We supply laboratories that teach robots by remote control and record the data.
They want a white humanoid robot on a wheeled base: a head, two arms and hands, driven by an operator.

1. Volume is 100 a year. It is a premium product: function comes before cost, but tooling must suit that number.
2. It passes 800 mm doors with its arms hanging. It is at most 650 mm long, 1.85 m tall and 140 kg.
3. Each arm reaches at least 0.65 m from the shoulder to the tool face. It holds 5 kg there for minutes, stretched out level.
4. It takes 5 kg in each arm from a surface 0.4 m high and sets it on a shelf at 1.7 m, both 100 mm ahead of the base (heights at the tool face).
5. The elbow can move aside while the hand stays still, as a person's can.
6. It drives at 1.3 m/s or more on indoor floors and on ramps up to 4 degrees. It must not tip, even when it brakes with loaded arms.
7. It works six hours on a charge, and recharges in two hours from our 48 V, 25 A chargers.
8. On a stop or a power cut every limb stays where it is. People must reach a stop both standing behind it and down at the base. A touch at the front of the base also stops it.
9. The operator sees ahead, down at the work, close to each hand, along the floor and behind.
10. Tools fit to ISO 9409-1-31.5-4-M5.
11. No cable shows outside. For shipping it separates into two loads with hand tools.
12. We have machining, sheet metal, welding, painting and electronics assembly. Local suppliers cover castings, forgings, pressings, extrusions, mouldings, printing, rubber, springs and plastic sheet work.

---

## What has to be carried, and where

Upper arm, forearm and wrist are 320, 280 and 120 mm, so the tool face is 720 mm from the shoulder. With 5 kg at 0.65 m, the shoulder holds 5 × 9.81 × 0.65 = 32 N m. The arm itself, estimated at 7.5 kg, adds 7.5 × 9.81 × 0.33 = 24 N m. That makes 56 N m, and about 62 at full stretch.

The low surface decides the body. The base reaches 278 mm ahead of its middle, so the load lies at 378 mm. The shoulder must come down, and preferably forward.

## Choices that shape the robot

| Choice | Taken | Alternative, and why it loses |
|---|---|---|
| Lowering the body | One leg with ankle, knee and hip | A lifting column on a self-locking screw needs no holding torque. But its shoulder stays 477 mm behind the load, so it must sink to 0.94 m with the arm dead straight. |
| Driving | Two sprung wheels at mid-length, four castors | Rigid wheels would hang about 7 mm clear at the foot of a 4° ramp (190 × 208 / 398 × tan 4°). |
| Arm | Seven axes | With six, the hand's position fixes the elbow. |
| Reducer | Hollow strain wave | Planetary stages have play; each arcminute is 0.2 mm at the tool. |
| Wrist pitch | Drive 90 mm up the arm, with a belt | On its own axis the drive adds some 78 mm beside the wrist; the belt side adds 31.5. |

With ankle, knee and hip at 90, 130 and 70°, the shoulder stands 984 mm high and 262 mm ahead of the base's middle. The low load is then 596 mm away, which leaves the elbow bent.

## Twenty-one joints from five modules

Each module holds a frameless motor, reducer, crossed roller bearing, spring-applied brake, two encoder rings and a driver board, round a hollow shaft.

| Axes | Needed, N m | Rated / peak, N m |
|---|---|---|
| Ankle, knee, hip | up to 214 at the ankle | 213 / 437 |
| Waist roll and yaw | about 105 in roll, estimated | 140 / 229 |
| Shoulder pitch and roll | 56 to 62 | 51 / 70 |
| Upper arm twist, elbow | 29 | 33.6 / 50 |
| Forearm twist, wrist, neck | 7.3 at the wrist | 8.9 / 11 |

The leg's rating comes from its motor: 1.9 N m × 160 × 0.7 efficiency = 213. The shoulder's comes from its reducer. The next module would cure that shortfall, but its case is 92 mm instead of 67. Both shoulder axes need a size between them, good for 62 N m in reducer and motor; the arm grows thicker and heavier.

Two dowels carry each hub's torque. At the leg's peak each takes 437 / 0.076 = 5750 N, which presses on the 6061 plate with 5750 / (6 × 8) = 120 MPa. Opposite each leg drive a stub axle runs in a 50 × 65 × 7 bearing, so the joint is held on both sides.

## Keeping the weight between the castors

I estimate the standing centre of mass 46 mm behind the base's middle. However they trail, the castors support from 167 mm ahead to 185 behind. The controller keeps the load 55 mm inside that: 112 ahead to 130 behind.

At the front limit the ankle holds 125 × 9.81 × 0.158 = 194 N m, or 214 with 5 kg in each hand (135 × 9.81 × 0.162). That is just over the rated 213, so the loaded robot may pass through this limit but not rest there.

A straight leg may lean only 20°. This brings the mass to 41 mm ahead, and hard braking moves the load by an estimated 70 mm more. From either limit that would tip it (112 + 70 = 182 mm ahead, 130 + 70 = 200 behind), so the controller counts braking in: while the robot drives, its weight and payload may lie at most 42 mm ahead and 60 behind. As the knee folds to 110°, the ankle's range opens to 90°. The controller stops the knee at 142°, where 250 × sin 38° - 2 × 64 = 26 mm stay open between the shin's rear cover and the pelvis covers, room for a finger. At 148° only about 4 mm would be left, and at 150° they would touch.

Each spring presses its wheel down with about 135 N. The wheel can rise 14 mm and drop 12. A 4° ramp needs 125 × 9.81 × sin 4° = 86 N, or 3.6 N m a wheel before rolling resistance, against 6 rated. The battery lies low between the wheels.

## Making a hundred a year

| Pieces | Material | Process, and what it asks |
|---|---|---|
| Floor plate; top and foot plates, castor bars | S355; S235 | Laser, then drilled: flat outlines |
| Leg and waist plates | 6061-T6 | Milled from flat bar in two set-ups, plus more for holes in the edges |
| Gear cases, hubs, flanges, lock rings | 7075-T6 | Turned in few chuckings |
| Motor housings, end shields | 6061-T6 | Turned, drilled in jigs |
| Rotor shafts | Stainless 420 | Turned, hardened, seats ground |
| Arm housings, neck link | A356 | Sand cast with cores: 3.5 mm walls, 2° draft, 1.5 mm stock on seats |
| Chest, back, foot, shin and thigh covers | ABS | Injection moulded: 2.5 mm walls, 0.6° draft |
| Small or undercut covers | PA12 | Powder printed: no tool or draft |
| Base skirt | DC01 | Laser, folded, rolled, welded |
| Deck; front panel | ABS | Routed; laser cut and bent hot |

Moulding large covers at this volume pays only over several years, and isn't costed yet: it must be priced against printing and sheet work before tools are ordered. Hands, cameras, computer, converters, battery, hub motors, reducers and bearings are bought.

## One cable through five hollow joints

A 7 mm trunk and a 4 mm service cable climb through the 17 mm bores of the leg and waist. The trunk is plugged from board to board; the service cable runs uncut. Arm harnesses chain through the arm modules in the same way. On the medium driver boards the motor's plug is keyed differently from the bus plugs, because a swap would put the 24 V supply on the motor's output. A 48 V supply feeds the wheels and body, and a converter in the torso makes 24 V for the arms.

## Building and servicing it

Modules are built aside. The base comes first, then shin, left thigh plate, pelvis, and the right thigh plate, which closes over knee and hip. Torso, benched arms and head follow, then the torso covers. A 316 × 120 mm rear opening reaches fuses, boards and plugs. With the foot cowls off and the cables unplugged, four M8 screws free the upper body from its posts.

## Does it meet the brief?

| Need | Verdict |
|---|---|
| 1 Volume, cost | Processes chosen for 100; not costed |
| 2 Size, mass | Met: 588 mm wide over the wrist cameras (door 800), 570 long (650), 1680 tall (1850), 125 kg (140) |
| 3 Reach and hold | Reach met, 720 mm. Long hold missed: 56 N m against 51, so steady to about 0.6 m; further out for short moves only |
| 4 Low surface, high shelf | Reach met: 596 and 578 mm of 720; 616 and 646 if the front edge grows by all 80 mm and puts the load at 458. Balance with load isn't shown: the centre of mass in both poses must be worked out against 112 mm, then tested |
| 5 Free elbow | Met, seven axes |
| 6 Driving | Speed met, 17.8 rad/s × 0.085 m = 1.5 m/s of 1.3. Ramp grip and tipping to be tested, sideways balance to be worked out first |
| 7 Energy | To be tested: 48 V × 40 Ah / 6 h allows 320 W on average; charging takes 1.6 h plus the taper |
| 8 Stops | Brakes on wheels and joints (leg 2.5 × 160 = 400 N m against 214, shoulder 96 against 62, elbow 60 against 29, wrist 15 against 7.3), self-locking screws in the hands; buttons 1330 and 150 mm high: met. Front touch: missed at the corners and above the edge, else to be tested |
| 9 Views | Cameras in head, chest, base, back and at both wrists; coverage to be tested |
| 10 Tool face | Met: four M5 on 31.5 mm, spigot 40, recess 20 |
| 11 Cables, two loads | Cables met: all run inside joints, housings and covers. Four screws part the loads; drawing the trunk's plugged end through 14 mm holes is to be tested, but first their grommets, no wider than the cable, must give way to split ones |
| 12 Own work, suppliers | Covered, but for hardening, anodising and zinc plating: suppliers to be found |

Weak spots I know of:

- The front safety edge leads the skirt by only 10 mm and leaves 56 mm bare at each corner. It is 7 mm high, and the front above it feels nothing. From full speed the robot needs about 0.8 m to stop (125 × 1.5² / (2 × 180 N of estimated tyre grip)), so the lidar must slow it first. A safety-rated scanner must do this, in a roomier place: it is some 80 mm tall, and the folded knee leaves 61 above the deck. The edge must wrap the corners, cover the front's height except before the cameras, and give as far as the slowed base rolls on; 80 mm of length are free.
- A load gripped 80 mm beyond the tool face must stay under about 3.8 kg with the hand level. The controller weighs it by the force sensor, and lifts more only with the hand at least 45° off level: 5 kg then ask (5 × 9.81 × 0.2 + 1.4 for the hand) × cos 45° = 7.9 N m of the wrist's 8.9.
- The wrist belt pulls 7.3 / 0.0207 = 350 N with 5 kg held level, and 530 at peak. With preload this must be worked out against the maker's limit, and its life is to be tested; if either falls short, the belt must be wider.

## Shoulder, balance, front edge and wrist belt hold up release

Balance and the wrist belt are still to be worked out, then tested. The model that follows doesn't have the larger shoulder modules, the new front edge, the safety-rated scanner or the split grommets yet, and no robot may go out before all of this and the table's other tests are done.

design.py (build123d, millimetres) builds the pieces and their assembly, and ends with product, the parts list, where each made piece names the folder of its shop programs. Its other words: bodies: what moves as one, the first standing still; joins: how the copies of a body hold; joints: a tree, each at 0 in the pose drawn; stops: copies that meet at the end of a range; couples: gears, screws, belts and cables; rolls: how it runs on the floor; springs: their two ends; cables: drawn only; order: each copy with the way it comes from, and how far; show: about six seconds of the product at work; along: threaded on before the wire is fixed; bends: pressed aside as the other moves; yearly: how many are made in a year; spec: the ratings, loads, sizes and flows of such a product; drives: what moves each axis; tools: tool points with their payload. Part 1 of 6:

FILE: design.py
"""It faces -y; +x is its left."""

import math
from bisect import bisect
from collections import defaultdict
from dataclasses import dataclass
from functools import cache
from itertools import accumulate

from build123d import *


# ---------------------------------------------------------------- skeleton
HEIGHT, LENGTH = 1680, 570  # the length is over bumper and stop button
FOOT_Y, ANKLE_Y = 17, 82  # from the middle of the base to that of the foot, and on to the ankle
BODY_Y = FOOT_Y + ANKLE_Y  # the plane of leg, waist, neck and arms
ANKLE_Z = 340
SHIN, THIGH, PELVIS = 260, 250, 118  # axis to axis
KNEE_Z = ANKLE_Z + SHIN
HIP_Z = KNEE_Z + THIGH
ROLL_Z = HIP_Z + PELVIS
YAW_Z = 1067  # face of the yaw module
SHOULDER_X, SHOULDER_Z = 189, 1373
UPPER_ARM, FOREARM, WRIST = 320, 280, 120  # axis to axis, and wrist to tool face
NECK_Z, NOD_Z = 1484, 1530

WALL = 2.5  # covers
MOULD_DRAFT = math.tan(math.radians(0.6))  # moulded covers
CAST_WALL = 3.5  # arm housings
SEAM = 0.3  # between covers
FIT, WIDE_FIT = 0.03, 0.1  # play of a pilot, and of one over 75 across, taken off the shaft
SLIP = 0.1  # play of a plate over the tail of a module
BUSH_GRIP, BEARING_GRIP = 0.04, 0.01  # interference of a plain bush, and of a bearing's ring on its seat
RUBBER_GRIP = 0.2  # a side: how far a lip, grommet or band is drawn into what it presses on
LEAD, EDGE = 0.3, 0.2  # lead-in chamfer, and the broken edge of a bought ring

# ---------------------------------------------------------------- modelling features
X, Y, Z = Vector(1, 0, 0), Vector(0, 1, 0), Vector(0, 0, 1)
PLAN = Plane.XY  # sketch x, y; depth z
SIDE = Plane.YZ  # sketch y, z; depth x
FRONT = Plane.XZ  # sketch x, z; depth y
UPRIGHT = Plane((0, 0, 0), x_dir=Z, z_dir=Y)  # for lofts whose rows are: z, x from and to, y from and to
CUT, KEEP = Mode.SUBTRACT, Mode.INTERSECT
FAR = 600


def frame(origin, z_dir=Z, x_dir=None):
    """A place, by its origin and axes."""
    z_dir = Vector(z_dir)
    return Location(Plane(Vector(origin), x_dir=x_dir or (Y if abs(z_dir.X) > 0.9 else X - z_dir * z_dir.X), z_dir=z_dir))


def spot(place, *point):
    return (place * Pos(*point)).position


def heading(place, direction):
    return spot(place, *direction) - place.position


def polar(radius, angle):
    return radius * math.cos(math.radians(angle)), radius * math.sin(math.radians(angle))


def angles(count, first=0):
    return [first + 360 * k / count for k in range(count)]


def rectangle(u0, u1, v0, v1, radius=0):
    return [(u0, v0, radius), (u1, v0, radius), (u1, v1, radius), (u0, v1, radius)]


def symmetric(half):
    """The whole outline from the corners of its half at u > 0."""
    return [*half, *((-p[0], *p[1:]) for p in reversed(half) if p[0])]


def outline(corners, inset=0):
    """A sketch through corners (u, v) or (u, v, radius), drawn smaller all round by inset."""
    points = [Vector(p[0], p[1]) for p in corners]
    turn = math.copysign(1, sum(a.cross(b).Z for a, b in zip(points, points[1:] + points[:1])))
    bends = []
    for k, point in enumerate(points):
        come, go = (point - points[k - 1]).normalized(), (points[(k + 1) % len(points)] - point).normalized()
        angle = math.atan2(come.cross(go).Z, come.dot(go))
        corner = point + Z.cross(come + go).normalized() * (turn * inset / math.cos(angle / 2))
        radius = corners[k][2] if len(corners[k]) > 2 else 0
        radius = max(radius - inset * math.copysign(1, angle * turn), 0) if radius else 0
        reach = radius * math.tan(abs(angle) / 2)
        bends.append((corner - come * reach, corner + (go - come).normalized() * (radius / math.cos(angle / 2) - radius), corner + go * reach, radius))
    edges = []
    for (start, middle, end, radius), after in zip(bends, bends[1:] + bends[:1]):
        if radius:
            edges.append(Edge.make_three_point_arc(start, middle, end))
        if (after[0] - end).length > 1e-6:
            edges.append(Edge.make_line(end, after[0]))
    return Face(Wire(edges))


def pad(plane, corners, start, end, mode=Mode.ADD, inset=0):
    """Extrudes an outline on PLAN, SIDE or FRONT between two coordinates."""
    way = Y if plane is FRONT else plane.z_dir
    extrude(Pos(way * start) * (plane * outline(corners, inset)), amount=end - start, dir=way, mode=mode)


def taper(plane, corners, start, end, mode=Mode.ADD, inset=0, true=None):
    """A pad with draft: it narrows toward its end. true: where the outline has its own size, if not at the start."""
    way, slope = Y if plane is FRONT else plane.z_dir, math.copysign(MOULD_DRAFT, end - start)
    loft([Pos(way * at) * (plane * outline(corners, inset + slope * (at - (start if true is None else true)))) for at in (start, end)], ruled=True, mode=mode)


def block(x0, x1, y0, y1, z0, z1, mode=Mode.ADD):
    add(Solid.make_box(abs(x1 - x0), abs(y1 - y0), abs(z1 - z0), Plane((min(x0, x1), min(y0, y1), min(z0, z1)))), mode=mode)


def pegs(diameter, starts, way, length, mode=Mode.ADD):
    """Round bosses, or bores if cut."""
    add([Solid.make_cylinder(diameter / 2, length, Plane(Vector(start), z_dir=way)) for start in starts], mode=mode)


def cones(diameter, tips, way, length, mode=Mode.ADD):
    """Bosses or bores with draft, from their narrow ends."""
    add([Solid.make_cone(diameter / 2, diameter / 2 + MOULD_DRAFT * length, length, Plane(Vector(tip), z_dir=way)) for tip in tips], mode=mode)


def chamfered(profile):
    """A turned profile (radius, z) in which each corner (radius, z, chamfer) has become two."""
    points = []
    for k, p in enumerate(profile):
        if len(p) < 3:
            points.append(p)
            continue
        for q in (profile[k - 1], profile[(k + 1) % len(profile)]):
            share = p[2] / math.dist(p[:2], q[:2])
            points.append((p[0] + (q[0] - p[0]) * share, p[1] + (q[1] - p[1]) * share))
    return points


def spin(profile, axis=Z, mode=Mode.ADD, at=(0, 0, 0)):
    """Revolves an outline (radius, distance along the axis, corner radius)."""
    across = X if axis == Z else Z
    revolve(Plane(Vector(at), x_dir=across, z_dir=across.cross(axis)) * outline(profile), axis=Axis(at, axis), mode=mode)


def ring(bore, outside, z0, z1, edge=0):
    """The section of a ring, with chamfers if edge is given."""
    corners = rectangle(bore / 2, outside / 2, z0, z1, edge)
    return chamfered(corners) if edge else corners


# ---------------------------------------------------------------- lofts through rows of sizes
def section(x, y0, y1, z0, z1, n, mid, slope, side):
    """The outline across X at x: y0 to y1 wide at height mid, z0 to z1 high. n: 2 an ellipse, 3 full, 6 nearly square; (above, below) if they differ. Both halves lean in from mid by slope, the draft."""
    y, half, edges = (y0 + y1) / 2, (y1 - y0) / 2, []
    for high, power in zip((z1 - mid, z0 - mid), n if isinstance(n, tuple) else (n, n)):
        if abs(high) < 1e-6:
            edges.append(Edge.make_line((x, y1, mid), (x, y0, mid)))
            continue
        lean = min(slope * abs(high), 0.6 * half)
        turns = [k * math.pi / 400 for k in range(401)]
        rise = [abs(math.sin(t)) ** (2 / power) if 0 < k < 400 else 0 for k, t in enumerate(turns)]
        fine = [Vector(x, y + (half - lean * r) * math.copysign(abs(math.cos(t)) ** (2 / power), math.cos(t)), mid + high * r) for t, r in zip(turns, rise)]
        run = [0, *accumulate((b - a).length for a, b in zip(fine, fine[1:]))]
        spots = [(bisect(run, s := run[-1] * k / 12) - 1, s) for k in range(1, 12)]
        points = [fine[0], *(fine[i] + (fine[i + 1] - fine[i]) * ((s - run[i]) / (run[i + 1] - run[i])) for i, s in spots), fine[-1]]
        ways = [Vector(0, -lean, way * high).normalized() * (run[-1] / 12) for way in (1, -1)]
        edges.append(Edge.make_spline(points, ways, parameters=list(range(13)), scale=False))
    return Wire([edges[side < 0], Edge.make_line((x, y0, mid), (x, y1, mid))] if side else edges)


def rounded(s, depth, how):
    """Rows that close the end s over depth: a "dome", a barrel about "y" or "z" (which narrows at its tip, for draft), or "flat" with an edge of that radius."""
    x, y0, y1, z0, z1, n, mid = s
    y, out = (y0 + y1) / 2, []
    for f in (0.12, 0.2, 0.3, 0.4, 0.5, 0.6, 0.7, 0.8, 0.87, 0.93, 0.97, 0.99, 1):
        fy, fz = {"dome": (f, f), "y": (1, f), "z": (f, 1 - (1 - f) ** 4 * 1.3), "flat": (1, 1)}[how]
        edge = abs(depth) * (1 - f) * (how == "flat")
        out.append((x + depth * (1 - math.sqrt(1 - f * f)), y + (y0 - y) * fy + edge, y + (y1 - y) * fy - edge, mid + (z0 - mid) * fz + edge, mid + (z1 - mid) * fz - edge, n, mid))
    return out


def even(rows):
    """Rows at even steps, on curves that pass through the given ones and never overshoot them: a loft through uneven sections bulges."""
    flat = [(*r[:5], *(r[5] if isinstance(r[5], tuple) else (r[5], r[5])), r[6]) for r in rows]
    steps = [math.hypot(b[0] - a[0], max(abs(v - u) for u, v in zip(a[1:5], b[1:5]))) for a, b in zip(flat, flat[1:])]
    rates = [[(v - u) / h for u, v in zip(a, b)] for a, b, h in zip(flat, flat[1:], steps)]
    slopes = [rates[0], *([2 * p * q / (p + q) if p * q > 0 else 0 for p, q in zip(a, b)] for a, b in zip(rates, rates[1:])), rates[-1]]
    out, count = [], min(max(round(sum(steps) / 15), 20), 40)
    for i in range(count):
        s, k = i * sum(steps) / (count - 1), 0
        while k < len(steps) - 1 and s > steps[k]:
            s, k = s - steps[k], k + 1
        t, h = s / steps[k], steps[k]
        r = [(1 + 2 * t) * (1 - t) ** 2 * a + t * (1 - t) ** 2 * h * p + t * t * (3 - 2 * t) * b + t * t * (t - 1) * h * q for a, b, p, q in zip(flat[k], flat[k + 1], slopes[k], slopes[k + 1])]
        out.append((*r[:5], (r[5], r[6]), r[7]))
    return out


def laid(rows, wall, start, end, past):
    rows = [(*r[:5], r[5] if len(r) > 5 else 2.5, r[6] if len(r) > 6 else (r[3] + r[4]) / 2) for r in rows]
    if wall:
        slope = lambda k, i: (rows[min(k + 1, len(rows) - 1)][i] - rows[max(k - 1, 0)][i]) / (rows[min(k + 1, len(rows) - 1)][0] - rows[max(k - 1, 0)][0])
        rows = [(r[0], *(r[i] + wall * math.hypot(1, slope(k, i)) * (1 if i % 2 else -1) for i in range(1, 5)), *r[5:]) for k, r in enumerate(rows)]
    for way, how in ((1, start), (-1, end)):
        first, rest = (rows[0], rows[1:]) if way > 0 else (rows[-1], rows[-2::-1])
        first = (first[0] + way * (wall if how else -past * bool(wall)), *first[1:])
        rows = ((rounded(first, way * max(how[0] - wall, 1), how[1]) if how else [first]) + rest)[::way]
    return even(rows)


def body(rows, wall=0.0, start=None, end=None, side=0, past=1.0, draft=0.0, at=Plane.XY):
    """A smooth solid along X through rows (x, y0, y1, z0, z1, n, mid); n and mid may be left off; mid = z0 (a flat bottom) is for solid bodies with square or dome ends only.
    start, end: (depth, "dome", "y", "z" or "flat") closes that end inside the first or last x, round or with an edge radius, and the next row lies further in than depth; None cuts it square and leaves it open.
    With wall: the room inside, which runs past an open end. side: 1 or -1 gives only what lies above or below mid; a room then reaches 1 past it, so that a half shell is the one less the other. at: where X, Y and Z lie."""
    rows = [(*r[:6], r[6] - side * bool(wall)) for r in laid(rows, wall, start, end, past)]
    near = [(rows[max(k - 1, 0)], rows[min(k + 1, len(rows) - 1)]) for k in range(len(rows))]
    steep = [min(math.hypot(1, max(abs(b[1] - a[1]), abs(b[2] - a[2])) / (b[0] - a[0])), 4) for a, b in near]
    return Solid.make_loft([at * section(*r, math.tan(math.radians(draft)) * s, side) for r, s in zip(rows, steep)])


# ---------------------------------------------------------------- screws, and the hole series that each makes in the pieces that it joins
# Machine screws go in with medium thread locker
PITCH = {2: 0.4, 2.5: 0.45, 3: 0.5, 4: 0.7, 5: 0.8, 6: 1, 8: 1.25, 10: 1.5}
CLEARANCE = {2: 2.4, 2.2: 2.6, 2.5: 2.9, 2.9: 3.4, 3: 3.4, 4: 4.5, 5: 5.5, 6: 6.6, 8: 9, 10: 11}
CAP_HEAD = {2: 3.8, 2.5: 4.5, 3: 5.5, 4: 7, 5: 8.5, 6: 10, 8: 13, 10: 16}
KEY = {2: 1.3, 2.5: 1.5, 3: 2, 4: 2.5, 5: 3, 6: 4, 8: 5, 10: 6}
LENGTHS = (4, 5, 6, 8, 10, 12, 16, 20, 25, 30, 35, 40, 45, 50)
WELL = {2.9: 6.5, 3.4: 7.5, 4.5: 10}  # by clearance hole: the bore that lets a countersunk head down to its seat
WELL_LAND, WELL_SLOPE, WELL_OVERRUN = 1, 0.6, 3  # the floor that is left round the seat, and its rise with the drill's point; how far the bore runs out past the face
CAP, SUNK, TAPPING = "ISO4762", "ISO10642", "TAPPING"
SUNK_HEAD = 2.24  # x diameter
SUNK_BELOW = 0.2  # a countersunk head lies this far under the face
OVERRUN, SINK_OVERRUN = 0.4, 1.1  # of a hole past a face, which may be curved; of a countersink, which may lie in a groove


@dataclass(frozen=True)
class Drilling:
    at: tuple
    along: tuple
    d: float
    depth: float
    tap: float = 0
    tap_depth: float = 0
    countersink: float = 0
    through: bool = False
    reamed: bool = False
    well: float = 0  # how deep the countersink lies under the face


DRILLINGS = defaultdict(list)  # piece: its screw holes, in its own coordinates; filled where the screws are placed


def well_floor(hole):
    """How far under the rim of a whole countersink it lies."""
    return (hole.countersink - WELL[hole.d]) / 2 + WELL_LAND


def hole_tool(hole):
    """The room of one hole; a thread is drawn at its major diameter."""
    r, mouth, sink = hole.d / 2, (hole.tap or hole.d) / 2, hole.countersink / 2
    above = SINK_OVERRUN if sink else OVERRUN
    top = [(sink + above, -above), (mouth, sink - mouth)] if sink else [(mouth, -above)]
    if hole.well:
        above, well = hole.well + WELL_OVERRUN, WELL[hole.d] / 2
        top = [(well, -above), (well, well_floor(hole) - WELL_SLOPE), (well - WELL_LAND, well_floor(hole)), top[1]]
    end = hole.depth + OVERRUN * hole.through
    wall = [(mouth, hole.tap_depth), (r, hole.tap_depth), (r, end)] if hole.tap and not hole.through else [(mouth, end)]
    tool = Solid.revolve(FRONT * outline([(0, -above), *top, *wall, (0, end)]), 360, Axis.Z)
    return frame(hole.at, hole.along) * tool


def drill(piece):
    """Cuts the holes of all screws that pass through or go into a piece."""
    if DRILLINGS[piece]:
        add([hole_tool(hole) for hole in DRILLINGS[piece]], mode=CUT)


@cache
def make_screw(standard, d, length):
    r = d / 2
    tip = [(0, -length), (0.8 * r, -length), (r, 0.2 * r - length)]
    with BuildPart() as screw:
        if standard == CAP:
            top = d
            spin([*tip, (r, 0), (CAP_HEAD[d] / 2, 0), (CAP_HEAD[d] / 2, top), (0, top)])
        elif standard == SUNK:
            top = 0
            spin([*tip, (r, r - SUNK_HEAD * r), (SUNK_HEAD * r, 0), (0, 0)])
        else:
            top = 0.83 * d
            spin([(0, -length), (0.2 * r, -length), (r, 0.8 * d - length), (r, 0), (1.9 * r, 0), (1.9 * r, 0.5 * d), (1.25 * r, top), (0, top)])
        with BuildSketch(Plane.XY.offset(top)):
            if standard == TAPPING:
                Rectangle(0.9 * d, 0.2 * d)
                Rectangle(0.2 * d, 0.9 * d)
            else:
                RegularPolygon(KEY[d] / 2 * (1.25 if standard == CAP else 1), 6, major_radius=False)
        extrude(amount=-0.45 * d, mode=CUT)
    return screw.part


@cache
def make_dowel(d, length):
    with BuildPart() as pin:
        spin(chamfered([(0, 0), (d / 2, 0, d / 10), (d / 2, length, d / 10), (0, length)]))
    return pin.part


# ================================================================ joint modules
# In a module z runs from the face of the gear case toward the driver board; the hub stands out at -z.
@dataclass(frozen=True)
class Motor:
    """A frameless motor with the brake, bearings, encoder rings and board that go with it."""
    od: float
    stack: float
    length: float
    gap_d: float
    bore: float
    volts: int
    torque: float
    grams: tuple  # stator, rotor, brake
    bearing: tuple  # number, bore, outside
    shaft_bore: float
    tube: tuple  # wire tube: outside, bore
    brake: tuple  # N m, outside, length, bolt circle, screw, flange
    tracks: tuple  # encoder rings: output ring, rotor ring
    board: str

    @property
    def overhang(self):
        return (self.length - self.stack) / 2

    @property
    def lead_r(self):
        return (self.od + self.gap_d) / 4 - 0.5


MOTOR_42 = Motor(42, 10, 17.2, 29.5, 19, 24, 0.14, (74, 32, 28), (6701, 12, 18), 8, (7, 5.5), (0.15, 28, 9, 34, 2.5, 40.4), (16, 26), "small")
MOTOR_55 = Motor(55, 10, 18.5, 39, 29, 24, 0.4, (118, 44, 48), (6702, 15, 21), 11, (10, 8), (0.5, 36, 9, 42, 2.5, 47.6), (16, 26), "medium")
MOTOR_60 = Motor(60, 13, 22, 43, 33, 24, 0.72, (170, 70, 70), (6702, 15, 21), 11, (10, 8), (0.8, 41, 10, 53, 3, 58.4), (16, 26), "medium")
MOTOR_85 = Motor(85, 18, 29, 63, 51, 48, 1.9, (430, 165, 170), (6706, 30, 37), 22, (20, 17), (2.5, 60, 11, 75, 3, 83.4), (30, 44), "large")

BEARING_W, SEAL_W, WAVE_WASHER_T = 4, 3, 0.5
SHIELD_T, SHIELD_PLATE, SHIELD_BOSS = 6.8, 2, 3.6
READ_GAP, TRACK_GAP = 1.3, 1.5  # from the encoder rings to the board, whose read heads, 0.9 high, face them; from ring to ring
RELIEF = 1.5  # behind the thread of a lock ring
SEAT_L = 14  # length of the gear case's seat
MOUNT_Z = 7  # radial screws, from the case's face
HUB_GAP, HUB_PILOT = 1, 1.5
NOSE_GAP = 0.05  # the flange's nose is faced to suit its bearing: the lip clamps the inner ring by this much, and then the nose seats on the hub
FLAT = 0.5  # depth of the rotor shaft's flats, for wave generator and brake hub
EFFICIENCY = 0.7  # of a reducer
LEAD_ANGLE, BRAKE_LEAD = 90, 0.9  # where motor and brake leads pass the end shield; the brake's two-core lead
# bus: radii of the mouths of the two bus sockets; lane: their cables' heights; lean: how far the cable lies off the axis; motor, brake: their sockets;
# phase: a motor lead's diameter; leads: x of the motor's and of the brake's leads, and their hole in the end shield; signal: the socket for CAN and the stop line
BOARDS = {
    "small": dict(d=44, bore=9, holes=34, screw=2, t=1.2, notch=13.5, bus=(19.2, 11), lane=(2.4, 2.4), lean=0.5, motor=(6.4, 15.5), brake=(-6.4, 15.5), phase=0.9, leads=(0.9, -1.3, 5)),
    "medium": dict(d=54, bore=9, holes=47, screw=2, t=1.2, notch=17.5, bus=(19.2, 15), lane=(2.4, 2.4), lean=0.5, motor=(0, 10.3), brake=(-7.2, 19.2), phase=1.3, leads=(0.7, -1.9, 6)),
    "large": dict(d=80, bore=19, holes=66, screw=3, t=1.6, notch=33, bus=(36, 21), lane=(3.6, 5.3), lean=4.5, motor=(3, 22.5), brake=(-13, 33), phase=1.6, leads=(0.5, -2.4, 6), signal=(14.5, -2))}
BOARD_ANGLES, BOARD_NOTCH, HARNESS_NOTCH = (45, 135, 270), 6, (11, 9)


@dataclass(frozen=True)
class Size:
    """A joint module, named for its strain wave reducer."""
    number: int
    ratio: int
    mean: float  # N m that the reducer bears as its mean load
    peak: float  # and at each start and stop
    motor: Motor
    case: float  # seat of the gear case
    rim: float  # outside, at the circular spline
    tail: float  # outside, at the motor
    cross: tuple  # crossed roller bearing: bore, outside, width
    lock: tuple  # threaded ring that clamps the bearing's outer ring: thread, pitch, thickness
    spline: tuple  # circular spline: outside, width, bolt circle, screw
    cup: tuple  # flexspline: length, boss, boss thickness, bolt circle, screw, count
    grams: tuple  # circular spline, flexspline, wave generator
    hub: tuple  # outside, thickness, bolt circle, screw, count
    mount: tuple  # screw, and bolt circle on the face or None for radial screws
    floor: float  # of the motor housing
    shoulder: float  # from the bearing to the flexspline
    dowel: tuple  # two in the hub: diameter, length, and how far they stand out
    slim: tuple = ()  # the circular spline is as wide as the module and sits on two pilots: their diameter and length
    limit: float = 0  # N m to which the driver holds the joint, if less than the reducer's peak

    def __post_init__(self):
        motor, set_size = self.motor, lambda name, value: object.__setattr__(self, name, value)
        set_size("name", f"{self.number}{' slim' * bool(self.slim)}")
        set_size("rated", round(min(self.mean, EFFICIENCY * self.ratio * motor.torque), 1))
        set_size("pilot", self.slim or (self.spline[0], self.spline[1] / 2 - 0.25))
        set_size("teeth_d", 2.54 * self.number)
        set_size("cross_z", self.lock[2])
        set_size("cup_z", self.cross_z + self.cross[2] + self.shoulder)
        set_size("spline_z", self.cup_z + self.cup[0])
        set_size("floor_z", self.spline_z + self.spline[1])
        set_size("brake_z", self.floor_z + self.floor)
        nested = motor.brake[1] < motor.gap_d - 1  # the brake reaches in under the end windings
        set_size("stack_z", self.brake_z + motor.brake[2] + (1.5 if nested else 0.7 + motor.overhang))
        set_size("shield_z", self.stack_z + motor.stack + motor.overhang + 0.7)
        set_size("board_z", self.shield_z + SHIELD_T)
        set_size("hub_z", -HUB_GAP - self.hub[1])
        set_size("radial_z", -7 if self.number > 11 else -5.5)


# Static loads with 5 kg at the tool face and the arm level: wrist 7.3, elbow and upper arm twist 29, shoulder 62 N m.
SIZE_11 = Size(11, 100, 8.9, 11, MOTOR_42, 50, 47, 47, (20, 36, 8), (38, 0.75, 3), (40, 5, 34, 2.5), (17.2, 17.5, 2.5, 12.5, 2, 8), (25, 10, 15), (40, 7.5, 28, 2.5, 4), (2.5, None), 2.5, 1.5, (3, 8, 4))
SLIM_17 = Size(17, 120, 51, 70, MOTOR_55, 61, 60, 60, (25, 41, 8), (43, 0.75, 3), (60, 6.5, 53, 2.5), (21.4, 27.2, 3.5, 19, 3, 10), (55, 30, 45), (46, 9.5, 36, 3, 6), (3, None), 2.5, 3, (4, 10, 4.5), (48, 1.5), 50)
SIZE_17 = Size(17, 120, 51, 70, MOTOR_60, 67, 65, 65, (30, 55, 10), (57, 0.75, 3), (60, 6.5, 53, 3), (21.4, 27.2, 3.5, 20, 4, 8), (75, 30, 45), (54, 9.5, 42, 4, 6), (3, None), 2.5, 1.5, (4, 10, 5))
SIZE_25 = Size(25, 160, 140, 229, MOTOR_85, 92, 91, 91, (40, 65, 10), (67, 1, 4), (85, 10, 75, 4), (21.8, 40, 5, 30, 5, 10), (210, 84, 126), (66, 24, 54, 5, 8), (5, 81), 3, 2, (5, 16, 8))
SIZE_32 = Size(32, 160, 281, 437, MOTOR_85, 117, 116, 91, (60, 90, 13), (92, 1, 4), (110, 14, 100, 5), (23.8, 52, 6, 40, 6, 12), (445, 178, 267), (88, 15, 76, 6, 8), (5, 106), 3.5, 1.5, (6, 16, 8))
SIZES = (SIZE_11, SLIM_17, SIZE_17, SIZE_25, SIZE_32)
SLIM_TIES = (12, 25, 17, 5)  # screws from the slim module's face into its motor housing: count, length, grip in the gear case, counterbore


def pilot_radius(seat):
    return (seat - (WIDE_FIT if seat > 75 else FIT)) / 2


def gear_case_profile(m, threaded=True):
    """threaded: the lock ring's thread is drawn at its major diameter, else as it is bored."""
    seat, bore, (pilot, lap) = pilot_radius(m.case), (m.cross[1] - BEARING_GRIP) / 2, m.pilot
    thread, groove, run_out = m.lock[0] / 2 - 0.54 * m.lock[1] * (not threaded), m.lock[0] / 2 + 0.15, m.cross_z - 0.2
    cup, rib, shoulder = round(m.teeth_d + 1.8) / 2, m.cross[1] / 2 - 2.5, m.cross_z + m.cross[2]
    end = m.spline_z + lap
    room = [(cup, m.cup_z - 0.5), (rib, m.cup_z - 0.5), (rib, shoulder)] if cup > rib else [(cup, shoulder)]
    return chamfered([(thread, 0, LEAD + m.lock[0] / 2 - thread), (seat, 0, LEAD), (seat, SEAT_L), (m.rim / 2, SEAT_L + 1), (m.rim / 2, end, LEAD), (pilot / 2, end, LEAD),
                      (pilot / 2, m.spline_z), (cup, m.spline_z), *room, (bore, shoulder),
                      (bore, run_out + RELIEF, EDGE), (groove, run_out + RELIEF), (groove, run_out), (thread, run_out)])


def lock_ring_bore(m):
    """It bears on the outer ring alone."""
    return (m.cross[0] + m.cross[1]) / 2 + 1.5


def lock_ring_profile(m):
    bore, thread = lock_ring_bore(m) / 2, m.lock[0] / 2
    return chamfered([(bore, 0), (thread, 0), (thread, m.cross_z, LEAD), (bore, m.cross_z, LEAD)])


def make_lock_ring(m):
    with BuildPart() as lock:
        spin(lock_ring_profile(m))
        drill(f"Lock ring {m.name}")
    return lock.part


def make_gear_case(m):
    with BuildPart() as case:
        spin(gear_case_profile(m))
        drill(f"Gear case {m.name}")
    return case.part


def output_hub_profile(m):
    tube, pilot, rim = m.motor.tube[0] / 2, (m.cross[0] + BEARING_GRIP) / 2, pilot_radius(m.hub[0])
    return chamfered([(tube, m.hub_z, LEAD), (rim, m.hub_z, LEAD), (rim, -HUB_GAP, LEAD), (pilot + 2, -HUB_GAP), (pilot + 2, m.cross_z),
                      (pilot, m.cross_z), (pilot, m.cross_z + HUB_PILOT, LEAD), (tube, m.cross_z + HUB_PILOT, LEAD)])


def make_output_hub(m):
    with BuildPart() as hub:
        spin(output_hub_profile(m))
        drill(f"Output hub {m.name}")
    return hub.part


def output_flange_profile(m):
    tube, pilot, nose, shoulder = m.motor.tube[0] / 2, (m.cross[0] + BEARING_GRIP) / 2, m.cross_z + HUB_PILOT + NOSE_GAP, m.cross_z + m.cross[2]
    return chamfered([(tube, nose, LEAD), (pilot, nose, LEAD), (pilot, shoulder), (pilot + 2, shoulder), (pilot + 2, m.cup_z, LEAD), (tube, m.cup_z, LEAD)])


def make_output_flange(m):
    with BuildPart() as flange:
        spin(output_flange_profile(m))
        drill(f"Output flange {m.name}")
    return flange.part


def wire_tube_profile(m):
    outside, bore = m.motor.tube[0] / 2 - FIT, m.motor.tube[1] / 2
    start, end = m.hub_z + m.hub[1] / 2, m.board_z - READ_GAP
    return [(bore, start), (outside, start), (outside, end), (bore, end)]


def make_wire_tube(m):
    with BuildPart() as tube:
        spin(wire_tube_profile(m))
    return tube.part


def motor_housing_profile(m):
    stator, bearing = m.motor.od / 2, (m.motor.bearing[2] - BEARING_GRIP) / 2
    start, bearing_z = m.floor_z - m.pilot[1], m.floor_z + SEAL_W + 0.5
    step = [(m.rim / 2, m.brake_z + 2), (m.tail / 2, m.brake_z + 2)] if m.tail < m.rim else []
    return chamfered([(m.pilot[0] / 2, start, LEAD), (m.rim / 2, start, LEAD), *step, (m.tail / 2, m.board_z - 0.2, LEAD), (stator + 0.5, m.board_z - 0.2, LEAD),
                      (stator + 0.5, m.shield_z), (stator, m.shield_z), (stator, m.stack_z), (stator - 0.6, m.stack_z),
                      (stator - 0.6, bearing_z + BEARING_W), (bearing, bearing_z + BEARING_W, LEAD), (bearing, bearing_z),
                      (bearing - 1, bearing_z), (bearing - 1, m.floor_z), (m.pilot[0] / 2, m.floor_z)])


def brake_recess(m):
    """Round the boss of the front bearing: bore, outside, floor and top."""
    return m.motor.bearing[2] + 3, m.motor.brake[5] + 0.4, m.brake_z, m.floor_z + SEAL_W + 0.5 + BEARING_W


def make_motor_housing(m):
    with BuildPart() as housing:
        spin(motor_housing_profile(m))
        spin(ring(*brake_recess(m)), mode=CUT)
        drill(f"Motor housing {m.name}")
    return housing.part


def rotor_shaft_seats(m):
    """Diameter, start and end of the ground seats for wave generator, seal with front bearing, brake hub, rotor, rear bearing and encoder ring."""
    journal, nose, stop, ring_z = m.motor.bearing[1], m.floor_z - 0.3, m.floor_z + SEAL_W + 0.5 + BEARING_W, m.shield_z + SHIELD_PLATE + 0.3
    return [(journal - 1 - FIT, m.spline_z, nose), (journal + BEARING_GRIP, nose, stop), (journal + 2 - FIT, stop, m.stack_z - 1),
            (m.motor.bore - FIT, m.stack_z, m.stack_z + m.motor.stack), (journal + BEARING_GRIP, m.shield_z - SHIELD_BOSS, ring_z), (journal - 1 - FIT, ring_z, ring_z + 1.4)]


def rotor_shaft_profile(m, stock=0):
    """stock: what is left on the seats for grinding."""
    cam, front, brake, rotor, rear, encoder = ((d / 2 + stock, start, end) for d, start, end in rotor_shaft_seats(m))
    bore, collar, neck = m.motor.shaft_bore / 2, m.motor.bore / 2 + 1, m.motor.bearing[1] / 2 + 1
    rising = [p for (r, start, end), lead in ((cam, LEAD), (front, 0.2), (brake, 0.2)) for p in ((r, start, lead + stock), (r, end))]
    return chamfered([(bore, cam[1]), *rising, (collar, brake[2]), (collar, rotor[1]), rotor[:2], (rotor[0], rotor[2], LEAD + stock), (neck, rotor[2]), (neck, rear[1]),
                      rear[:2], (rear[0], rear[2], 0.2 + stock), encoder[:2], (encoder[0], encoder[2]), (bore, encoder[2])])


def rotor_shaft_flats(m):
    """Distance from the axis, start and end."""
    return [(d / 2 - FLAT, start, end) for d, start, end in rotor_shaft_seats(m)[0:3:2]]


def flatted_bore(diameter, start, end):
    """Cuts a bore with two flats."""
    with BuildPart() as bore:
        pegs(diameter, [(0, 0, start)], Z, end - start)
        block(FLAT - diameter / 2, diameter / 2 - FLAT, -FAR, FAR, start, end, KEEP)
    add(bore.part, mode=CUT)


def make_rotor_shaft(m):
    with BuildPart() as shaft:
        spin(rotor_shaft_profile(m))
        for x, start, end in rotor_shaft_flats(m):
            for s in (1, -1):
                block(s * x, s * FAR, -FAR, FAR, start, end, CUT)
    return shaft.part


def end_shield_profile(motor):
    rim, bearing, recess = pilot_radius(motor.od + 1), (motor.bearing[2] + FIT) / 2, motor.tracks[1] / 2 + 1
    lip = BEARING_W - SHIELD_BOSS + WAVE_WASHER_T
    return chamfered([(bearing, -SHIELD_BOSS, LEAD), (bearing + 1.5, -SHIELD_BOSS), (bearing + 1.5, 0), (rim, 0, LEAD), (rim, SHIELD_T, LEAD), (recess, SHIELD_T),
                      (recess, SHIELD_PLATE), (bearing - 1, SHIELD_PLATE), (bearing - 1, lip), (bearing, lip)])


def make_end_shield(motor):
    with BuildPart() as shield:
        spin(end_shield_profile(motor))
        drill(f"End shield {motor.od}")
    return shield.part


def make_driver_board(kind):
    size = BOARDS[kind]
    with BuildPart() as board:
        with BuildSketch():
            Circle(size["d"] / 2)
            Circle(size["bore"] / 2, mode=CUT)
            with Locations((0, size["d"] / 2)):  # notch for the motor's and the brake's leads
                SlotOverall(size["d"] - 2 * size["notch"], BOARD_NOTCH, rotation=LEAD_ANGLE, mode=CUT)
            if kind == "medium":  # it is as wide as its module, so the harness comes in through a notch
                with Locations((size["d"] / 2, 0)):
                    RectangleRounded(*HARNESS_NOTCH, 2, mode=CUT)
            with Locations([polar(size["holes"] / 2, a) for a in BOARD_ANGLES]):
                Circle(size["screw"] / 2 + 0.1, mode=CUT)
        extrude(amount=size["t"])
    return board.part


# bought parts of the modules
def make_cross_roller_outer(bore, outside, width):
    pitch, vee, middle = (bore + outside) / 4 + 0.25, (outside - bore) / 9, width / 2
    with BuildPart() as race:
        spin(chamfered([(pitch, 0), (outside / 2, 0, LEAD), (outside / 2, width, LEAD), (pitch, width), (pitch, middle + vee), (pitch + vee, middle), (pitch, middle - vee)]))
    return race.part


def make_cross_roller_inner(bore, outside, width):
    pitch, vee, middle = (bore + outside) / 4, (outside - bore) / 9, width / 2
    with BuildPart() as race:  # the row of rollers is one ridge
        spin(chamfered([(bore / 2, 0, LEAD), (pitch - 0.25, 0), (pitch - 0.25, middle - vee), (pitch, middle - vee), (pitch + vee, middle), (pitch, middle + vee),
                        (pitch - 0.25, middle + vee), (pitch - 0.25, width), (bore / 2, width, LEAD)]))
    return race.part


def make_bearing_inner(bore, outside, width):
    with BuildPart() as race:
        spin(ring(bore, (bore + outside) / 2 - 0.1, 0, width, EDGE))
    return race.part


def make_bearing_outer(bore, outside, width):
    with BuildPart() as race:
        spin(ring((bore + outside) / 2, outside, 0, width, EDGE))
    return race.part


def make_circular_spline(m):
    with BuildPart() as spline:  # the fine teeth are drawn smooth
        spin(ring(1.002 * m.teeth_d, m.pilot[0] - FIT, 0, m.spline[1], LEAD))
        if m.slim:
            spin(ring(m.pilot[0] - 1, m.spline[0], m.pilot[1], m.spline[1] - m.pilot[1]))
        drill(f"Circular spline {m.name}")
    return spline.part


def make_flexspline(m):
    r, t, bore = 0.4965 * m.teeth_d, 0.012 * m.teeth_d, m.motor.tube[0] / 2
    length, boss, thick = m.cup[0], m.cup[1] / 2, m.cup[2]
    top = length + m.spline[1] - 0.3
    with BuildPart() as cup:
        spin([(bore, 0), (boss, 0), (boss, 0.5), (r - 4 * t, 0.5), (r - t / 2, 0.5 + 3.5 * t), (r - t / 2, length - t), (r, length), (r, top),
              (r - 1.5 * t, top), (r - 1.5 * t, 0.5 + 4 * t), (r - 4.5 * t, 0.5 + t), (boss, 0.5 + t), (boss, thick), (bore, thick)])
        drill(f"Flexspline {m.name}")
    return cup.part


def make_wave_generator(m):
    width, track = m.spline[1] - 0.3, 0.82 * m.teeth_d
    with BuildPart() as cam:  # cam and flexible bearing; the ellipse of a few tenths isn't drawn
        spin(ring(m.motor.shaft_bore, 0.95 * m.teeth_d, 0, width, LEAD))
        flatted_bore(m.motor.bearing[1] - 1, 0, width)
        spin([(0, width - 1), (m.motor.bearing[1] / 2 - 1.2, width - 1), (m.motor.bearing[1] / 2 - 0.2, width), (0, width)], mode=CUT)  # lead-in
        spin(ring(0.94 * track, 1.06 * track, width / 2, width), mode=CUT)
    return cam.part


def make_lip_seal(bore, bearing):
    r, outside = bore / 2 - RUBBER_GRIP, (bearing + RUBBER_GRIP) / 2 - 1
    with BuildPart() as seal:
        spin([(r, 0), (r + 0.6, 0), (r + 0.9, SEAL_W - 1), (outside - 0.6, SEAL_W - 1), (outside - 0.6, 0), (outside, 0), (outside, SEAL_W), (r + 0.4, SEAL_W), (r, 1)])
    return seal.part


def make_wave_washer(bearing):
    with BuildPart() as washer:  # drawn flat, and 0.2 into the ring that it presses on
        spin(ring(bearing - 2.4, bearing - 0.2, -0.2, WAVE_WASHER_T))
    return washer.part


BRAKE_FLANGE, BRAKE_DISC = 1.5, (3, 1.8)  # flange thickness; the disc's faces, from the brake's end


def make_brake_body(motor):
    _, outside, length, _, _, flange = motor.brake
    with BuildPart() as brake:
        spin(ring(motor.bearing[2] + 3.1, outside, 0, length))
        spin(ring(motor.bearing[2] + 3.1, flange, 0, BRAKE_FLANGE))
        spin(ring(1, outside - 2, length - BRAKE_DISC[0] - 0.1, length - BRAKE_DISC[1] + 0.1), mode=CUT)
        drill(f"Brake body {motor.od}")
    return brake.part


def make_brake_disc(motor):
    _, outside, length, *_ = motor.brake
    bore = motor.bearing[1] + 2
    with BuildPart() as disc:  # the lining floats on its hub; the two are drawn as one
        pegs(outside - 2.6, [(0, 0, length - BRAKE_DISC[0])], Z, BRAKE_DISC[0] - BRAKE_DISC[1])
        pegs(bore + 4, [(0, 0, length - BRAKE_DISC[0])], Z, BRAKE_DISC[0] + 0.3)
        flatted_bore(bore, 0, length + 0.3)
    return disc.part


def make_stator(motor):
    with BuildPart() as stator:
        spin(ring(motor.gap_d, motor.od - 0.05, 0, motor.stack, EDGE))
        spin(ring(motor.gap_d + 0.6, motor.od - 3.6, -motor.overhang, motor.stack + motor.overhang))  # potted windings
        pegs(2, [(BOARDS[motor.board]["leads"][1], motor.lead_r, -motor.overhang)], Z, motor.length, CUT)  # way for the brake's lead
    return stator.part


def make_rotor(motor):
    with BuildPart() as rotor:
        spin(ring(motor.bore, motor.gap_d - 1, 0, motor.stack, EDGE))
    return rotor.part


def make_rotor_encoder_ring(motor):
    inner, outer = motor.tracks
    with BuildPart() as encoder:
        spin(ring(motor.bearing[1] - 1, outer - 1, 0, 1.4, EDGE))
        spin(ring(inner + 2 * TRACK_GAP, outer, 0, SHIELD_T - SHIELD_PLATE - 0.3 - READ_GAP))
    return encoder.part


def make_output_encoder_ring(motor):
    with BuildPart() as encoder:
        spin(ring(motor.tube[0], motor.tracks[0], 0, 1.5))
    return encoder.part


# ================================================================ base
BASE_W, BASE_L, BASE_R = 465, 536, 55
SKIRT_T, SKIRT_Z, DECK_Z, DECK_T, DECK_EDGE = 1.5, 30, 206.5, 8, 5
DECK_TOP = DECK_Z + DECK_T
WINDOW_Z, WINDOW_BACK, WINDOW_R = (55, 189), -178, 20  # the front window, which wraps round both corners
RIM_W, RIM_T, PANEL_T, PANEL_LAP = 6, 2, 3, 10
PANEL_Z = (WINDOW_Z[0] - PANEL_LAP, WINDOW_Z[1] + PANEL_LAP - 1)
NOTCH_W, NOTCH_TOP, SKIRT_SEAM = 354, 38, 0.2
TAB_W, TAB_L, TAB_R, TAB_RELIEF = 40, 24, 1.5, 1.5  # the skirt's tabs under the deck
TABS_ACROSS, TABS_ALONG, TAB_SCREW = (-120, 120), (-130, 130), 16
PLATE_T, FLOOR_Z = 8, 34  # steel frame
FLOOR_TOP, FRAME_TOP = FLOOR_Z + PLATE_T, DECK_Z - SKIRT_T
FRAME_INSET = 5.5
BUMPER_PROUD, BUMPER_FOOT = 10, 12  # the safety edge leads the skirt by its switching travel and more
COLUMN_D, COLUMN_L = 20, FRAME_TOP - PLATE_T - FLOOR_TOP
COLUMNS = [(s * x, y) for s in (1, -1) for x, y in ((108, -136), (108, 118), (205, -115), (205, 115))]
WHEEL_D, WHEEL_W, WHEEL_X = 170, 46, 144  # inner face
CASTOR_AT = {-1: (147, -190), 1: (171, 208)}  # front and rear; the rear pair stands in the corners, because the body stands aft
CASTOR_H, CASTOR_D, CASTOR_TRAIL, CASTOR_HOLES, CASTOR_WELL = 70, 50, 23, 48, 100
CASTOR_BAR, SPACER_AT, WHEEL_DRIVER_X = (410, 76), (82, 24), 135
BOARDS_Y = CASTOR_AT[1][1]  # they stand on the rear bar
ARM_X, ARM_T, PIVOT_Y, STOP_PIN, SPRING_Y = 122, 16, -104, 30, 70  # wheel suspension
PIVOT_D, PIVOT_BLOCK_T, SPRING_SEAT, HUB_AXLE = 12, 22, 15, 16
STOP_PLAY, STOP_OFFSET = 3.75, 0.25  # the wheel rises 14 and drops 12
# Each spring presses its wheel down with 137 N: enough for grip at the rated torque, and the castors keep three quarters of the weight.
SPRING = dict(wire=2.5, outer=23, active_coils=13, free_length=120, fitted_length=FRAME_TOP - PLATE_T - WHEEL_D / 2 - SPRING_SEAT)
BATTERY, BATTERY_PLUG = (176, 280, 145), 10  # its plug faces the hatch
BATTERY_FEET, BATTERY_PLAY = [(s * 65, t * 115) for s in (1, -1) for t in (1, -1)], 2
TRAY, TRAY_T = (214, 330, 25), 4  # the battery comes out downward on it
TRAY_SCREWS = [(s * x, t * y) for s in (1, -1) for t in (1, -1) for x, y in ((98, 40), (45, 154))]
LIDAR_Y, LIDAR_D, LIDAR_H = -228, 46, 32
POST_D, FOOT_Z = 30, 256
POSTS = [(s * x, y) for s in (1, -1) for x, y in ((120, -68), (113, 167))]
TRUNK_AT, TRUNK_HOLE = (88, 160), 14  # where the trunk cable rises
TRUNK_D, CLAMP_H = 7, 10  # its diameter, and its height in a clamp
CONTROL_Z, NUT_T = 150, 4
HATCH, HATCH_Z, HATCH_LAP = (316, 120), 120, 13  # the opening in the back of the skirt, for fuses, plugs and boards
HATCH_Y = BASE_L / 2 + SKIRT_T
HATCH_SCREWS = [(x, HATCH_Z + s * (HATCH[1] / 2 + 7)) for x in (-150, 0, 150) for s in (1, -1)]
CLINCH_NUT, WASHER = (4.2, 6.3, 1.5), (6.4, 12, 1.6)  # M3: shank, body, height; ISO 7089 M6
CONTROLS = {  # in the hatch: x, thread, head, height, depth
    "Stop button": (-65, 22, 40, LENGTH - BASE_L - SKIRT_T - BUMPER_PROUD, 36), "Reset button": (-110, 19, 16, 3, 30),
    "Power switch": (50, 19, 16, 3, 30), "Charge socket": (-22, 20, 22, 10, 20)}
BASE_PLATE, BASE_PLATE_Z, BASE_PLATE_T = (200, 90), 125, 2
BASE_CAMERA_Z, BASE_EYE_Z = 144, 95
BASE_PLATE_SCREWS = [(s * 57, BASE_CAMERA_Z + t * 20) for s in (1, -1) for t in (1, -1)]
BASE_SLOT, PANEL_GROOVE = (114, 18), (340, 39)
DEPTH_CAMERA, EYE_D, EYE_BOX = (90, 25, 25), 14, (26, 12)
RISER = symmetric([(100, -83, 4), (100, 131), (135, 131, 5), (135, 199, 5)])
RISER_SCREWS = [(s * 91, y) for s in (1, -1) for y in (-63, 97)]
LIGHT_W, LIGHT_Z = 192, (222, 228)
POWER_BOARD, POWER_BOARD_HOLES = (146, 76), (104, 66)
POWER_PLUGS = {"supply": (-66, -28), "minus": (4, -28), "trunk": (62, -15), "right wheel": (-43, 0), "left wheel": (43, 0), "right wheel bus": (-66, 10), "left wheel bus": (66, 10),
               "coil": (-54, 10), "reset": (-64, 32), "stop": (-38, 30), "standby": (-14, 30), "switch": (28, 30), "service": (58, 22),
               "light": (14.5, -29), "lidar": (21.5, -29), "depth camera": (28.5, -29), "wide camera": (35.5, -29), "bumper": (42.5, -29)}
BOARD_SPACER = 8
CONTACTOR_AT, CONTACTOR_H, CONTACTOR_STUDS = (-55, 180), 60, 11  # it hangs under the top plate, behind the hatch
BOARD_TOP = CASTOR_H + PLATE_T + BOARD_SPACER + 1.6
LIGHT_LEAD, BUMPER_LEAD = (POWER_PLUGS["light"][0], -56), (60, -244)  # holes for their leads


def base_outline(inset=0):
    return rectangle(inset - BASE_W / 2, BASE_W / 2 - inset, inset - BASE_L / 2, BASE_L / 2 - inset, BASE_R - inset)


def slot(width, height, u=0, v=0):
    return rectangle(u - width / 2, u + width / 2, v - height / 2, v + height / 2, min(width, height) / 2)


def battery_outline():
    return rectangle(-BATTERY[0] / 2, BATTERY[0] / 2, -BATTERY[1] / 2, BATTERY[1] / 2, 8)


def make_battery_tray():
    w, l, corner = TRAY
    with BuildPart() as tray:
        pad(PLAN, rectangle(-w / 2, w / 2, -l / 2, l / 2, corner), 0, TRAY_T)
        drill("Battery tray")
    return tray.part


def make_floor_plate():
    with BuildPart() as plate:
        pad(PLAN, base_outline(FRAME_INSET), 0, PLATE_T)
        for s in (1, -1):
            pad(PLAN, rectangle(s * (WHEEL_X - 6), s * (WHEEL_X + WHEEL_W + 5), -83, 83, 6), 0, PLATE_T, CUT)
            (x, y), r = CASTOR_AT[1], CASTOR_WELL / 2
            pad(PLAN, rectangle(s * (x - r), s * FAR, y - r, FAR, r), 0, PLATE_T, CUT)  # the rear castors swivel in the open corners
            pegs(CASTOR_WELL, [(s * CASTOR_AT[-1][0], CASTOR_AT[-1][1], 0)], Z, PLATE_T, CUT)
        pad(PLAN, battery_outline(), 0, PLATE_T, CUT, inset=-BATTERY_PLAY)
        pad(PLAN, rectangle(-17, 17, 0, BATTERY[1] / 2 + BATTERY_PLUG + BATTERY_PLAY, 2), 0, PLATE_T, CUT)
        pegs(TRUNK_HOLE, [(*BUMPER_LEAD, 0)], Z, PLATE_T, CUT)
        drill("Floor plate")
    return plate.part

def make_top_plate():
    with BuildPart() as plate:
        pad(PLAN, base_outline(FRAME_INSET), 0, PLATE_T)
        pad(PLAN, rectangle(-70, 70, -188, 110, 12), 0, PLATE_T, CUT)
        pad(PLAN, rectangle(-95, 95, 196, 250, 10), 0, PLATE_T, CUT)  # over the boards
        pegs(TRUNK_HOLE, [(*TRUNK_AT, 0), (0, LIDAR_Y, 0)], Z, PLATE_T, CUT)
        drill("Top plate")
    return plate.part


def make_castor_bar():
    with BuildPart() as bar:
        pad(PLAN, rectangle(-CASTOR_BAR[0] / 2, CASTOR_BAR[0] / 2, -CASTOR_BAR[1] / 2, CASTOR_BAR[1] / 2, 10), 0, PLATE_T)
        drill("Castor bar")
    return bar.part


def pillar_profile(diameter, length):
    return chamfered([(0, 0), (diameter / 2, 0, 0.5), (diameter / 2, length, 0.5), (0, length)])


def make_column():
    with BuildPart() as column:
        spin(pillar_profile(COLUMN_D, COLUMN_L))
        drill("Column")
    return column.part


def make_post():
    with BuildPart() as post:
        spin(pillar_profile(POST_D, FOOT_Z - FRAME_TOP))
        drill("Post")
    return post.part


def make_spacer(bore, outside, length):
    with BuildPart() as spacer:
        spin(ring(bore, outside, 0, length))
    return spacer.part


def make_swing_arm():
    """About its pivot; x runs toward the wheel's axle and the spring."""
    with BuildPart() as arm:
        pad(PLAN, symmetric_about_x([(-15, 15, 15), (50, 15, 20), (80, 24, 20), (128, 24, 20), (150, SPRING_SEAT, 20), (SPRING_Y - PIVOT_Y + 16, SPRING_SEAT, 4)]), -ARM_T / 2, ARM_T / 2)
        pegs(PIVOT_D + 2, [(0, 0, -ARM_T / 2)], Z, ARM_T, CUT)  # seat of the bush
        pegs(HUB_AXLE, [(-PIVOT_Y, 0, -ARM_T / 2)], Z, ARM_T, CUT)
        pegs(CAP_HEAD[6] + 2 * STOP_PLAY, [(STOP_PIN, -STOP_OFFSET, -ARM_T / 2)], Z, ARM_T, CUT)  # its play round the stop screw's head is the travel
        drill("Swing arm")
    return arm.part


def symmetric_about_x(half):
    return [*half, *((p[0], -p[1], *p[2:]) for p in reversed(half))]


def make_pivot_block():
    """About the pivot; y is up."""
    with BuildPart() as pivot:
        foot = FLOOR_TOP - WHEEL_D / 2
        pad(PLAN, [(-16, foot), (STOP_PIN + 14, foot), (STOP_PIN + 14, 15, 8), (-16, 15, 8)], -PIVOT_BLOCK_T / 2, PIVOT_BLOCK_T / 2)
        drill("Pivot block")
    return pivot.part


def make_pivot_screw():
    with BuildPart() as screw:  # ISO 7379, 12 x M10
        spin([(0, -16), (5, -16), (5, 0), (PIVOT_D / 2 - FIT, 0), (PIVOT_D / 2 - FIT, ARM_T + 0.2), (9, ARM_T + 0.2), (9, ARM_T + 9), (0, ARM_T + 9)])
        with BuildSketch(Plane.XY.offset(ARM_T + 9)):
            RegularPolygon(3, 6, major_radius=False)
        extrude(amount=-5, mode=CUT)
    return screw.part


def make_wheel_spring():
    with BuildPart() as spring:
        spin(ring(SPRING["outer"] - 2 * SPRING["wire"], SPRING["outer"], 0, SPRING["fitted_length"]))
    return spring.part


def make_hub_motor_stator():
    """z runs outward from the face that bears on the swing arm."""
    inner = WHEEL_X - ARM_X - ARM_T
    with BuildPart() as stator:
        spin([(3.5, -10), ((HUB_AXLE - FIT) / 2, -10), ((HUB_AXLE - FIT) / 2, 0), (21, 0), (21, inner + 8), (56, inner + 8), (56, inner + WHEEL_W - 8), (3.5, inner + WHEEL_W - 8)])
        drill("Hub motor stator")
    return stator.part


def make_hub_motor_wheel():
    inner, r = WHEEL_X - ARM_X - ARM_T, WHEEL_D / 2
    outer = inner + WHEEL_W
    with BuildPart() as wheel:
        spin([(21.05, inner), (r, inner, 10), (r, outer, 10), (62, outer), (58, outer - 3), (0, outer - 3), (0, outer - 7.8), (56.5, outer - 7.8), (56.5, inner + 7.8), (21.05, inner + 7.8)])
    return wheel.part


def make_castor_plate():
    with BuildPart() as plate:
        pad(PLAN, rectangle(-30, 30, -30, 30, 5), -2, 0)
        spin([(0, -2), (5, -2), (5, -10.1), (9, -10.1), (9, -12), (0, -12)])  # king pin
        drill("Castor plate")
    return plate.part


def make_castor_fork():
    axle = CASTOR_D / 2 - CASTOR_H
    with BuildPart() as fork:
        spin(ring(10.1, 40, -10, -2.1))
        for y in (-14.5, 12.5):
            pad(FRONT, [(13, -8), (-13, -8), (-CASTOR_TRAIL - 11, axle - 8, 7), (-CASTOR_TRAIL + 5, axle - 8, 7)], y, y + 2)
        pegs(6, [(-CASTOR_TRAIL, -17, axle)], Y, 34)
    return fork.part


def make_castor_wheel():
    with BuildPart() as wheel:
        spin([(3.05, -12.3), (7, -12.3), (7, -10), (CASTOR_D / 2, -10, 4), (CASTOR_D / 2, 10, 4), (7, 10), (7, 12.3), (3.05, 12.3)], Y)
    return wheel.part


def make_battery():
    _, l, h = BATTERY
    with BuildPart() as battery:
        pad(PLAN, battery_outline(), 0, h)
        block(-15, 15, l / 2, l / 2 + BATTERY_PLUG, h - 24, h - 8)  # keyed power plug
        drill("Battery")
    return battery.part


def make_contactor():
    with BuildPart() as contactor:
        pad(PLAN, rectangle(-22, 22, -17, 17, 6), 0, CONTACTOR_H - 8)
        pad(PLAN, rectangle(-36, 36, -8, 8, 4), 0, 3)
        pegs(6, [(s * CONTACTOR_STUDS, 0, CONTACTOR_H) for s in (1, -1)], -Z, 8)
        drill("Contactor")
    return contactor.part


def make_power_board():
    with BuildPart() as board:
        with BuildSketch():
            RectangleRounded(*POWER_BOARD, 3)
            with GridLocations(*POWER_BOARD_HOLES, 2, 2):
                Circle(1.6, mode=CUT)
        extrude(amount=1.6)
    return board.part


def hatch_outline(grow=0, z=HATCH_Z):
    w, h = HATCH[0] / 2 + grow, HATCH[1] / 2 + grow
    return rectangle(-w, w, z - h, z + h, 10)


def make_hatch():
    """In its own plane, about its middle; z runs into the base."""
    with BuildPart() as hatch:
        pad(PLAN, hatch_outline(HATCH_LAP, 0), 0, SKIRT_T)
        for x, thread, *_ in CONTROLS.values():
            pegs(thread + 0.3, [(x, CONTROL_Z - HATCH_Z, 0)], Z, SKIRT_T, CUT)
        drill("Hatch")
    return hatch.part


def make_clinch_nut():
    shank, outside, height = CLINCH_NUT
    with BuildPart() as nut:
        spin([(1.5, -0.9), (shank / 2, -0.9), (shank / 2, 0), (outside / 2, 0), (outside / 2, height), (1.5, height)])
    return nut.part


def make_grommet():
    r = TRUNK_HOLE / 2 + RUBBER_GRIP
    with BuildPart() as grommet:
        spin(chamfered([(3.6, -PLATE_T), (r, -PLATE_T, 1), (r, 0), (9, 0), (9, 1.2), (3.6, 1.2)]))
    return grommet.part


def make_cable_clamp():
    """It stands on z = 0, and the cable runs along y."""
    with BuildPart() as clamp:
        pad(FRONT, [(-5, 0), (15, 0), (15, 3), (5, 3), (5, CLAMP_H + 5, 4), (-5, CLAMP_H + 5, 4)], -5, 5)
        pegs(TRUNK_D, [(0, -5, CLAMP_H)], Y, 10, CUT)
        drill("Cable clamp")
    return clamp.part


def make_skirt():
    low, high = WINDOW_Z
    edge = DECK_Z - SKIRT_T - TAB_R
    tab = [(0, edge - 3), (0, DECK_Z, TAB_R + SKIRT_T), (-TAB_L, DECK_Z), (-TAB_L, FRAME_TOP), (-SKIRT_T, FRAME_TOP, TAB_R), (-SKIRT_T, edge - 3)]
    with BuildPart() as skirt:
        pad(PLAN, base_outline(), SKIRT_Z, DECK_Z)
        pad(PLAN, base_outline(SKIRT_T), SKIRT_Z, DECK_Z, CUT)
        pad(SIDE, [(-FAR, low), (WINDOW_BACK, low, WINDOW_R), (WINDOW_BACK, high, WINDOW_R), (-FAR, high)], -FAR, FAR, CUT)
        block(-NOTCH_W / 2, NOTCH_W / 2, -FAR, 0, 0, NOTCH_TOP, CUT)
        for s in (1, -1):
            for y in TABS_ALONG:
                block(s * (BASE_W / 2 - TAB_L), s * FAR, y - TAB_W / 2 - TAB_RELIEF, y + TAB_W / 2 + TAB_RELIEF, edge - 2, FAR, CUT)
                pad(FRONT, [(s * (BASE_W / 2 + p[0]), *p[1:]) for p in tab], y - TAB_W / 2, y + TAB_W / 2)
            for x in TABS_ACROSS:
                block(x - TAB_W / 2 - TAB_RELIEF, x + TAB_W / 2 + TAB_RELIEF, s * (BASE_L / 2 - TAB_L), s * FAR, edge - 2, FAR, CUT)
                pad(SIDE, [(s * (BASE_L / 2 + p[0]), *p[1:]) for p in tab], x - TAB_W / 2, x + TAB_W / 2)
        pad(FRONT, hatch_outline(), 0, FAR, CUT)
        pegs(CLINCH_NUT[0], [(x, 0, z) for x, z in HATCH_SCREWS], Y, FAR, CUT)
        block(-SKIRT_SEAM / 2, SKIRT_SEAM / 2, 0, -FAR, 0, FAR, CUT)  # welded and ground flush
        drill("Skirt")
    return skirt.part


def make_front_panel():
    front = SKIRT_T - BASE_L / 2
    with BuildPart() as panel:
        pad(PLAN, base_outline(SKIRT_T), *PANEL_Z)
        pad(PLAN, base_outline(SKIRT_T + PANEL_T), 0, FAR, CUT)
        block(-FAR, FAR, WINDOW_BACK + PANEL_LAP, FAR, 0, FAR, CUT)
        pad(FRONT, slot(*BASE_SLOT, v=BASE_CAMERA_Z), -FAR, 0, CUT)
        pegs(EYE_D + 1, [(0, front, BASE_EYE_Z)], Y, PANEL_T, CUT)
        add(groove(FRONT, slot(*PANEL_GROOVE, v=BASE_CAMERA_Z), 0.3, front, front + 0.3), mode=CUT)
        drill("Front panel")
    return panel.part


def groove(plane, corners, width, start, end):
    """A narrow groove along an outline."""
    with BuildPart() as line:
        pad(plane, corners, start, end, inset=-width / 2)
        pad(plane, corners, start, end, CUT, inset=width / 2)
    return line.part


def make_light_rim():
    """The left half; the right half is the same, upside down."""
    low, high = WINDOW_Z
    window = [(-FAR, low), (WINDOW_BACK, low, WINDOW_R), (WINDOW_BACK, high, WINDOW_R), (-FAR, high)]
    with BuildPart() as rim:
        pad(PLAN, base_outline(SKIRT_T - RIM_T), 0, FAR)
        pad(PLAN, base_outline(SKIRT_T), 0, FAR, CUT)
        pad(SIDE, window, SKIRT_SEAM / 2, FAR, KEEP, inset=SEAM)
        pad(SIDE, window, 0, FAR, CUT, inset=RIM_W)
    return rim.part


def make_base_camera_plate():
    """In its own plane, about its middle."""
    w, h = BASE_PLATE
    with BuildPart() as plate:
        pad(PLAN, rectangle(-w / 2, w / 2, -h / 2, h / 2, 3), 0, BASE_PLATE_T)
        pad(PLAN, slot(*BASE_SLOT, v=BASE_CAMERA_Z - BASE_PLATE_Z), 0, BASE_PLATE_T, CUT)
        pegs(EYE_D + 1, [(0, BASE_EYE_Z - BASE_PLATE_Z, 0)], Z, BASE_PLATE_T, CUT)
        add(groove(PLAN, slot(*PANEL_GROOVE, v=BASE_CAMERA_Z - BASE_PLATE_Z), 0.3, BASE_PLATE_T - 0.3, BASE_PLATE_T), mode=CUT)
        drill("Base camera plate")
    return plate.part


def make_base_camera_holder():
    """Behind the front panel, about the depth camera's window."""
    w, h, d = DEPTH_CAMERA
    eye = BASE_EYE_Z - BASE_CAMERA_Z
    with BuildPart() as holder:
        pad(FRONT, rectangle(-64, 64, -27, 27, 6), 0, 10)
        pad(FRONT, rectangle(-w / 2 - 4, w / 2 + 4, -h / 2 - 4, h / 2 + 4, 5), 0, d + 3)
        pad(FRONT, rectangle(-17, 17, eye - 17, 0, 4), 0, EYE_BOX[1] + 3)
        pad(FRONT, rectangle(-w / 2 - SEAM, w / 2 + SEAM, -h / 2 - SEAM, h / 2 + SEAM), 0, d, CUT)
        pad(FRONT, rectangle(-13 - SEAM, 13 + SEAM, eye - 13 - SEAM, eye + 13 + SEAM), 0, EYE_BOX[1], CUT)
        pegs(10, [(0, 0, 0), (0, 0, eye)], Y, d + 3, CUT)  # plugs
        drill("Base camera holder")
    return holder.part


def make_depth_camera():
    """It looks along -y from y = 0."""
    w, h, d = DEPTH_CAMERA
    with BuildPart() as camera:
        pad(FRONT, slot(w, h), 0, d)
        pad(FRONT, slot(w - 8, 17), -3, 0)
        pegs(9, [(x, -3, 0) for x in (-29, -12, 21, 32)], Y, 0.6, CUT)
        drill("Depth camera")
    return camera.part


def make_wide_camera():
    side, depth = EYE_BOX
    with BuildPart() as camera:
        pad(FRONT, rectangle(-side / 2, side / 2, -side / 2, side / 2, 2), 0, depth)
        spin([(0, -6), (EYE_D / 2, -6, 2), (EYE_D / 2, 0), (0, 0)], Y)
        drill("Wide camera")
    return camera.part


def make_bumper():
    """About the lower front edge of the floor plate."""
    nose, top = -FRAME_INSET - BUMPER_PROUD, NOTCH_TOP - FLOOR_Z - SEAM
    with BuildPart() as bumper:
        pad(SIDE, [(nose, -3, 3), (BUMPER_FOOT, -3), (BUMPER_FOOT, 0), (0, 0), (0, top), (nose, top, 3)], 1 - NOTCH_W / 2, NOTCH_W / 2 - 1)
    return bumper.part
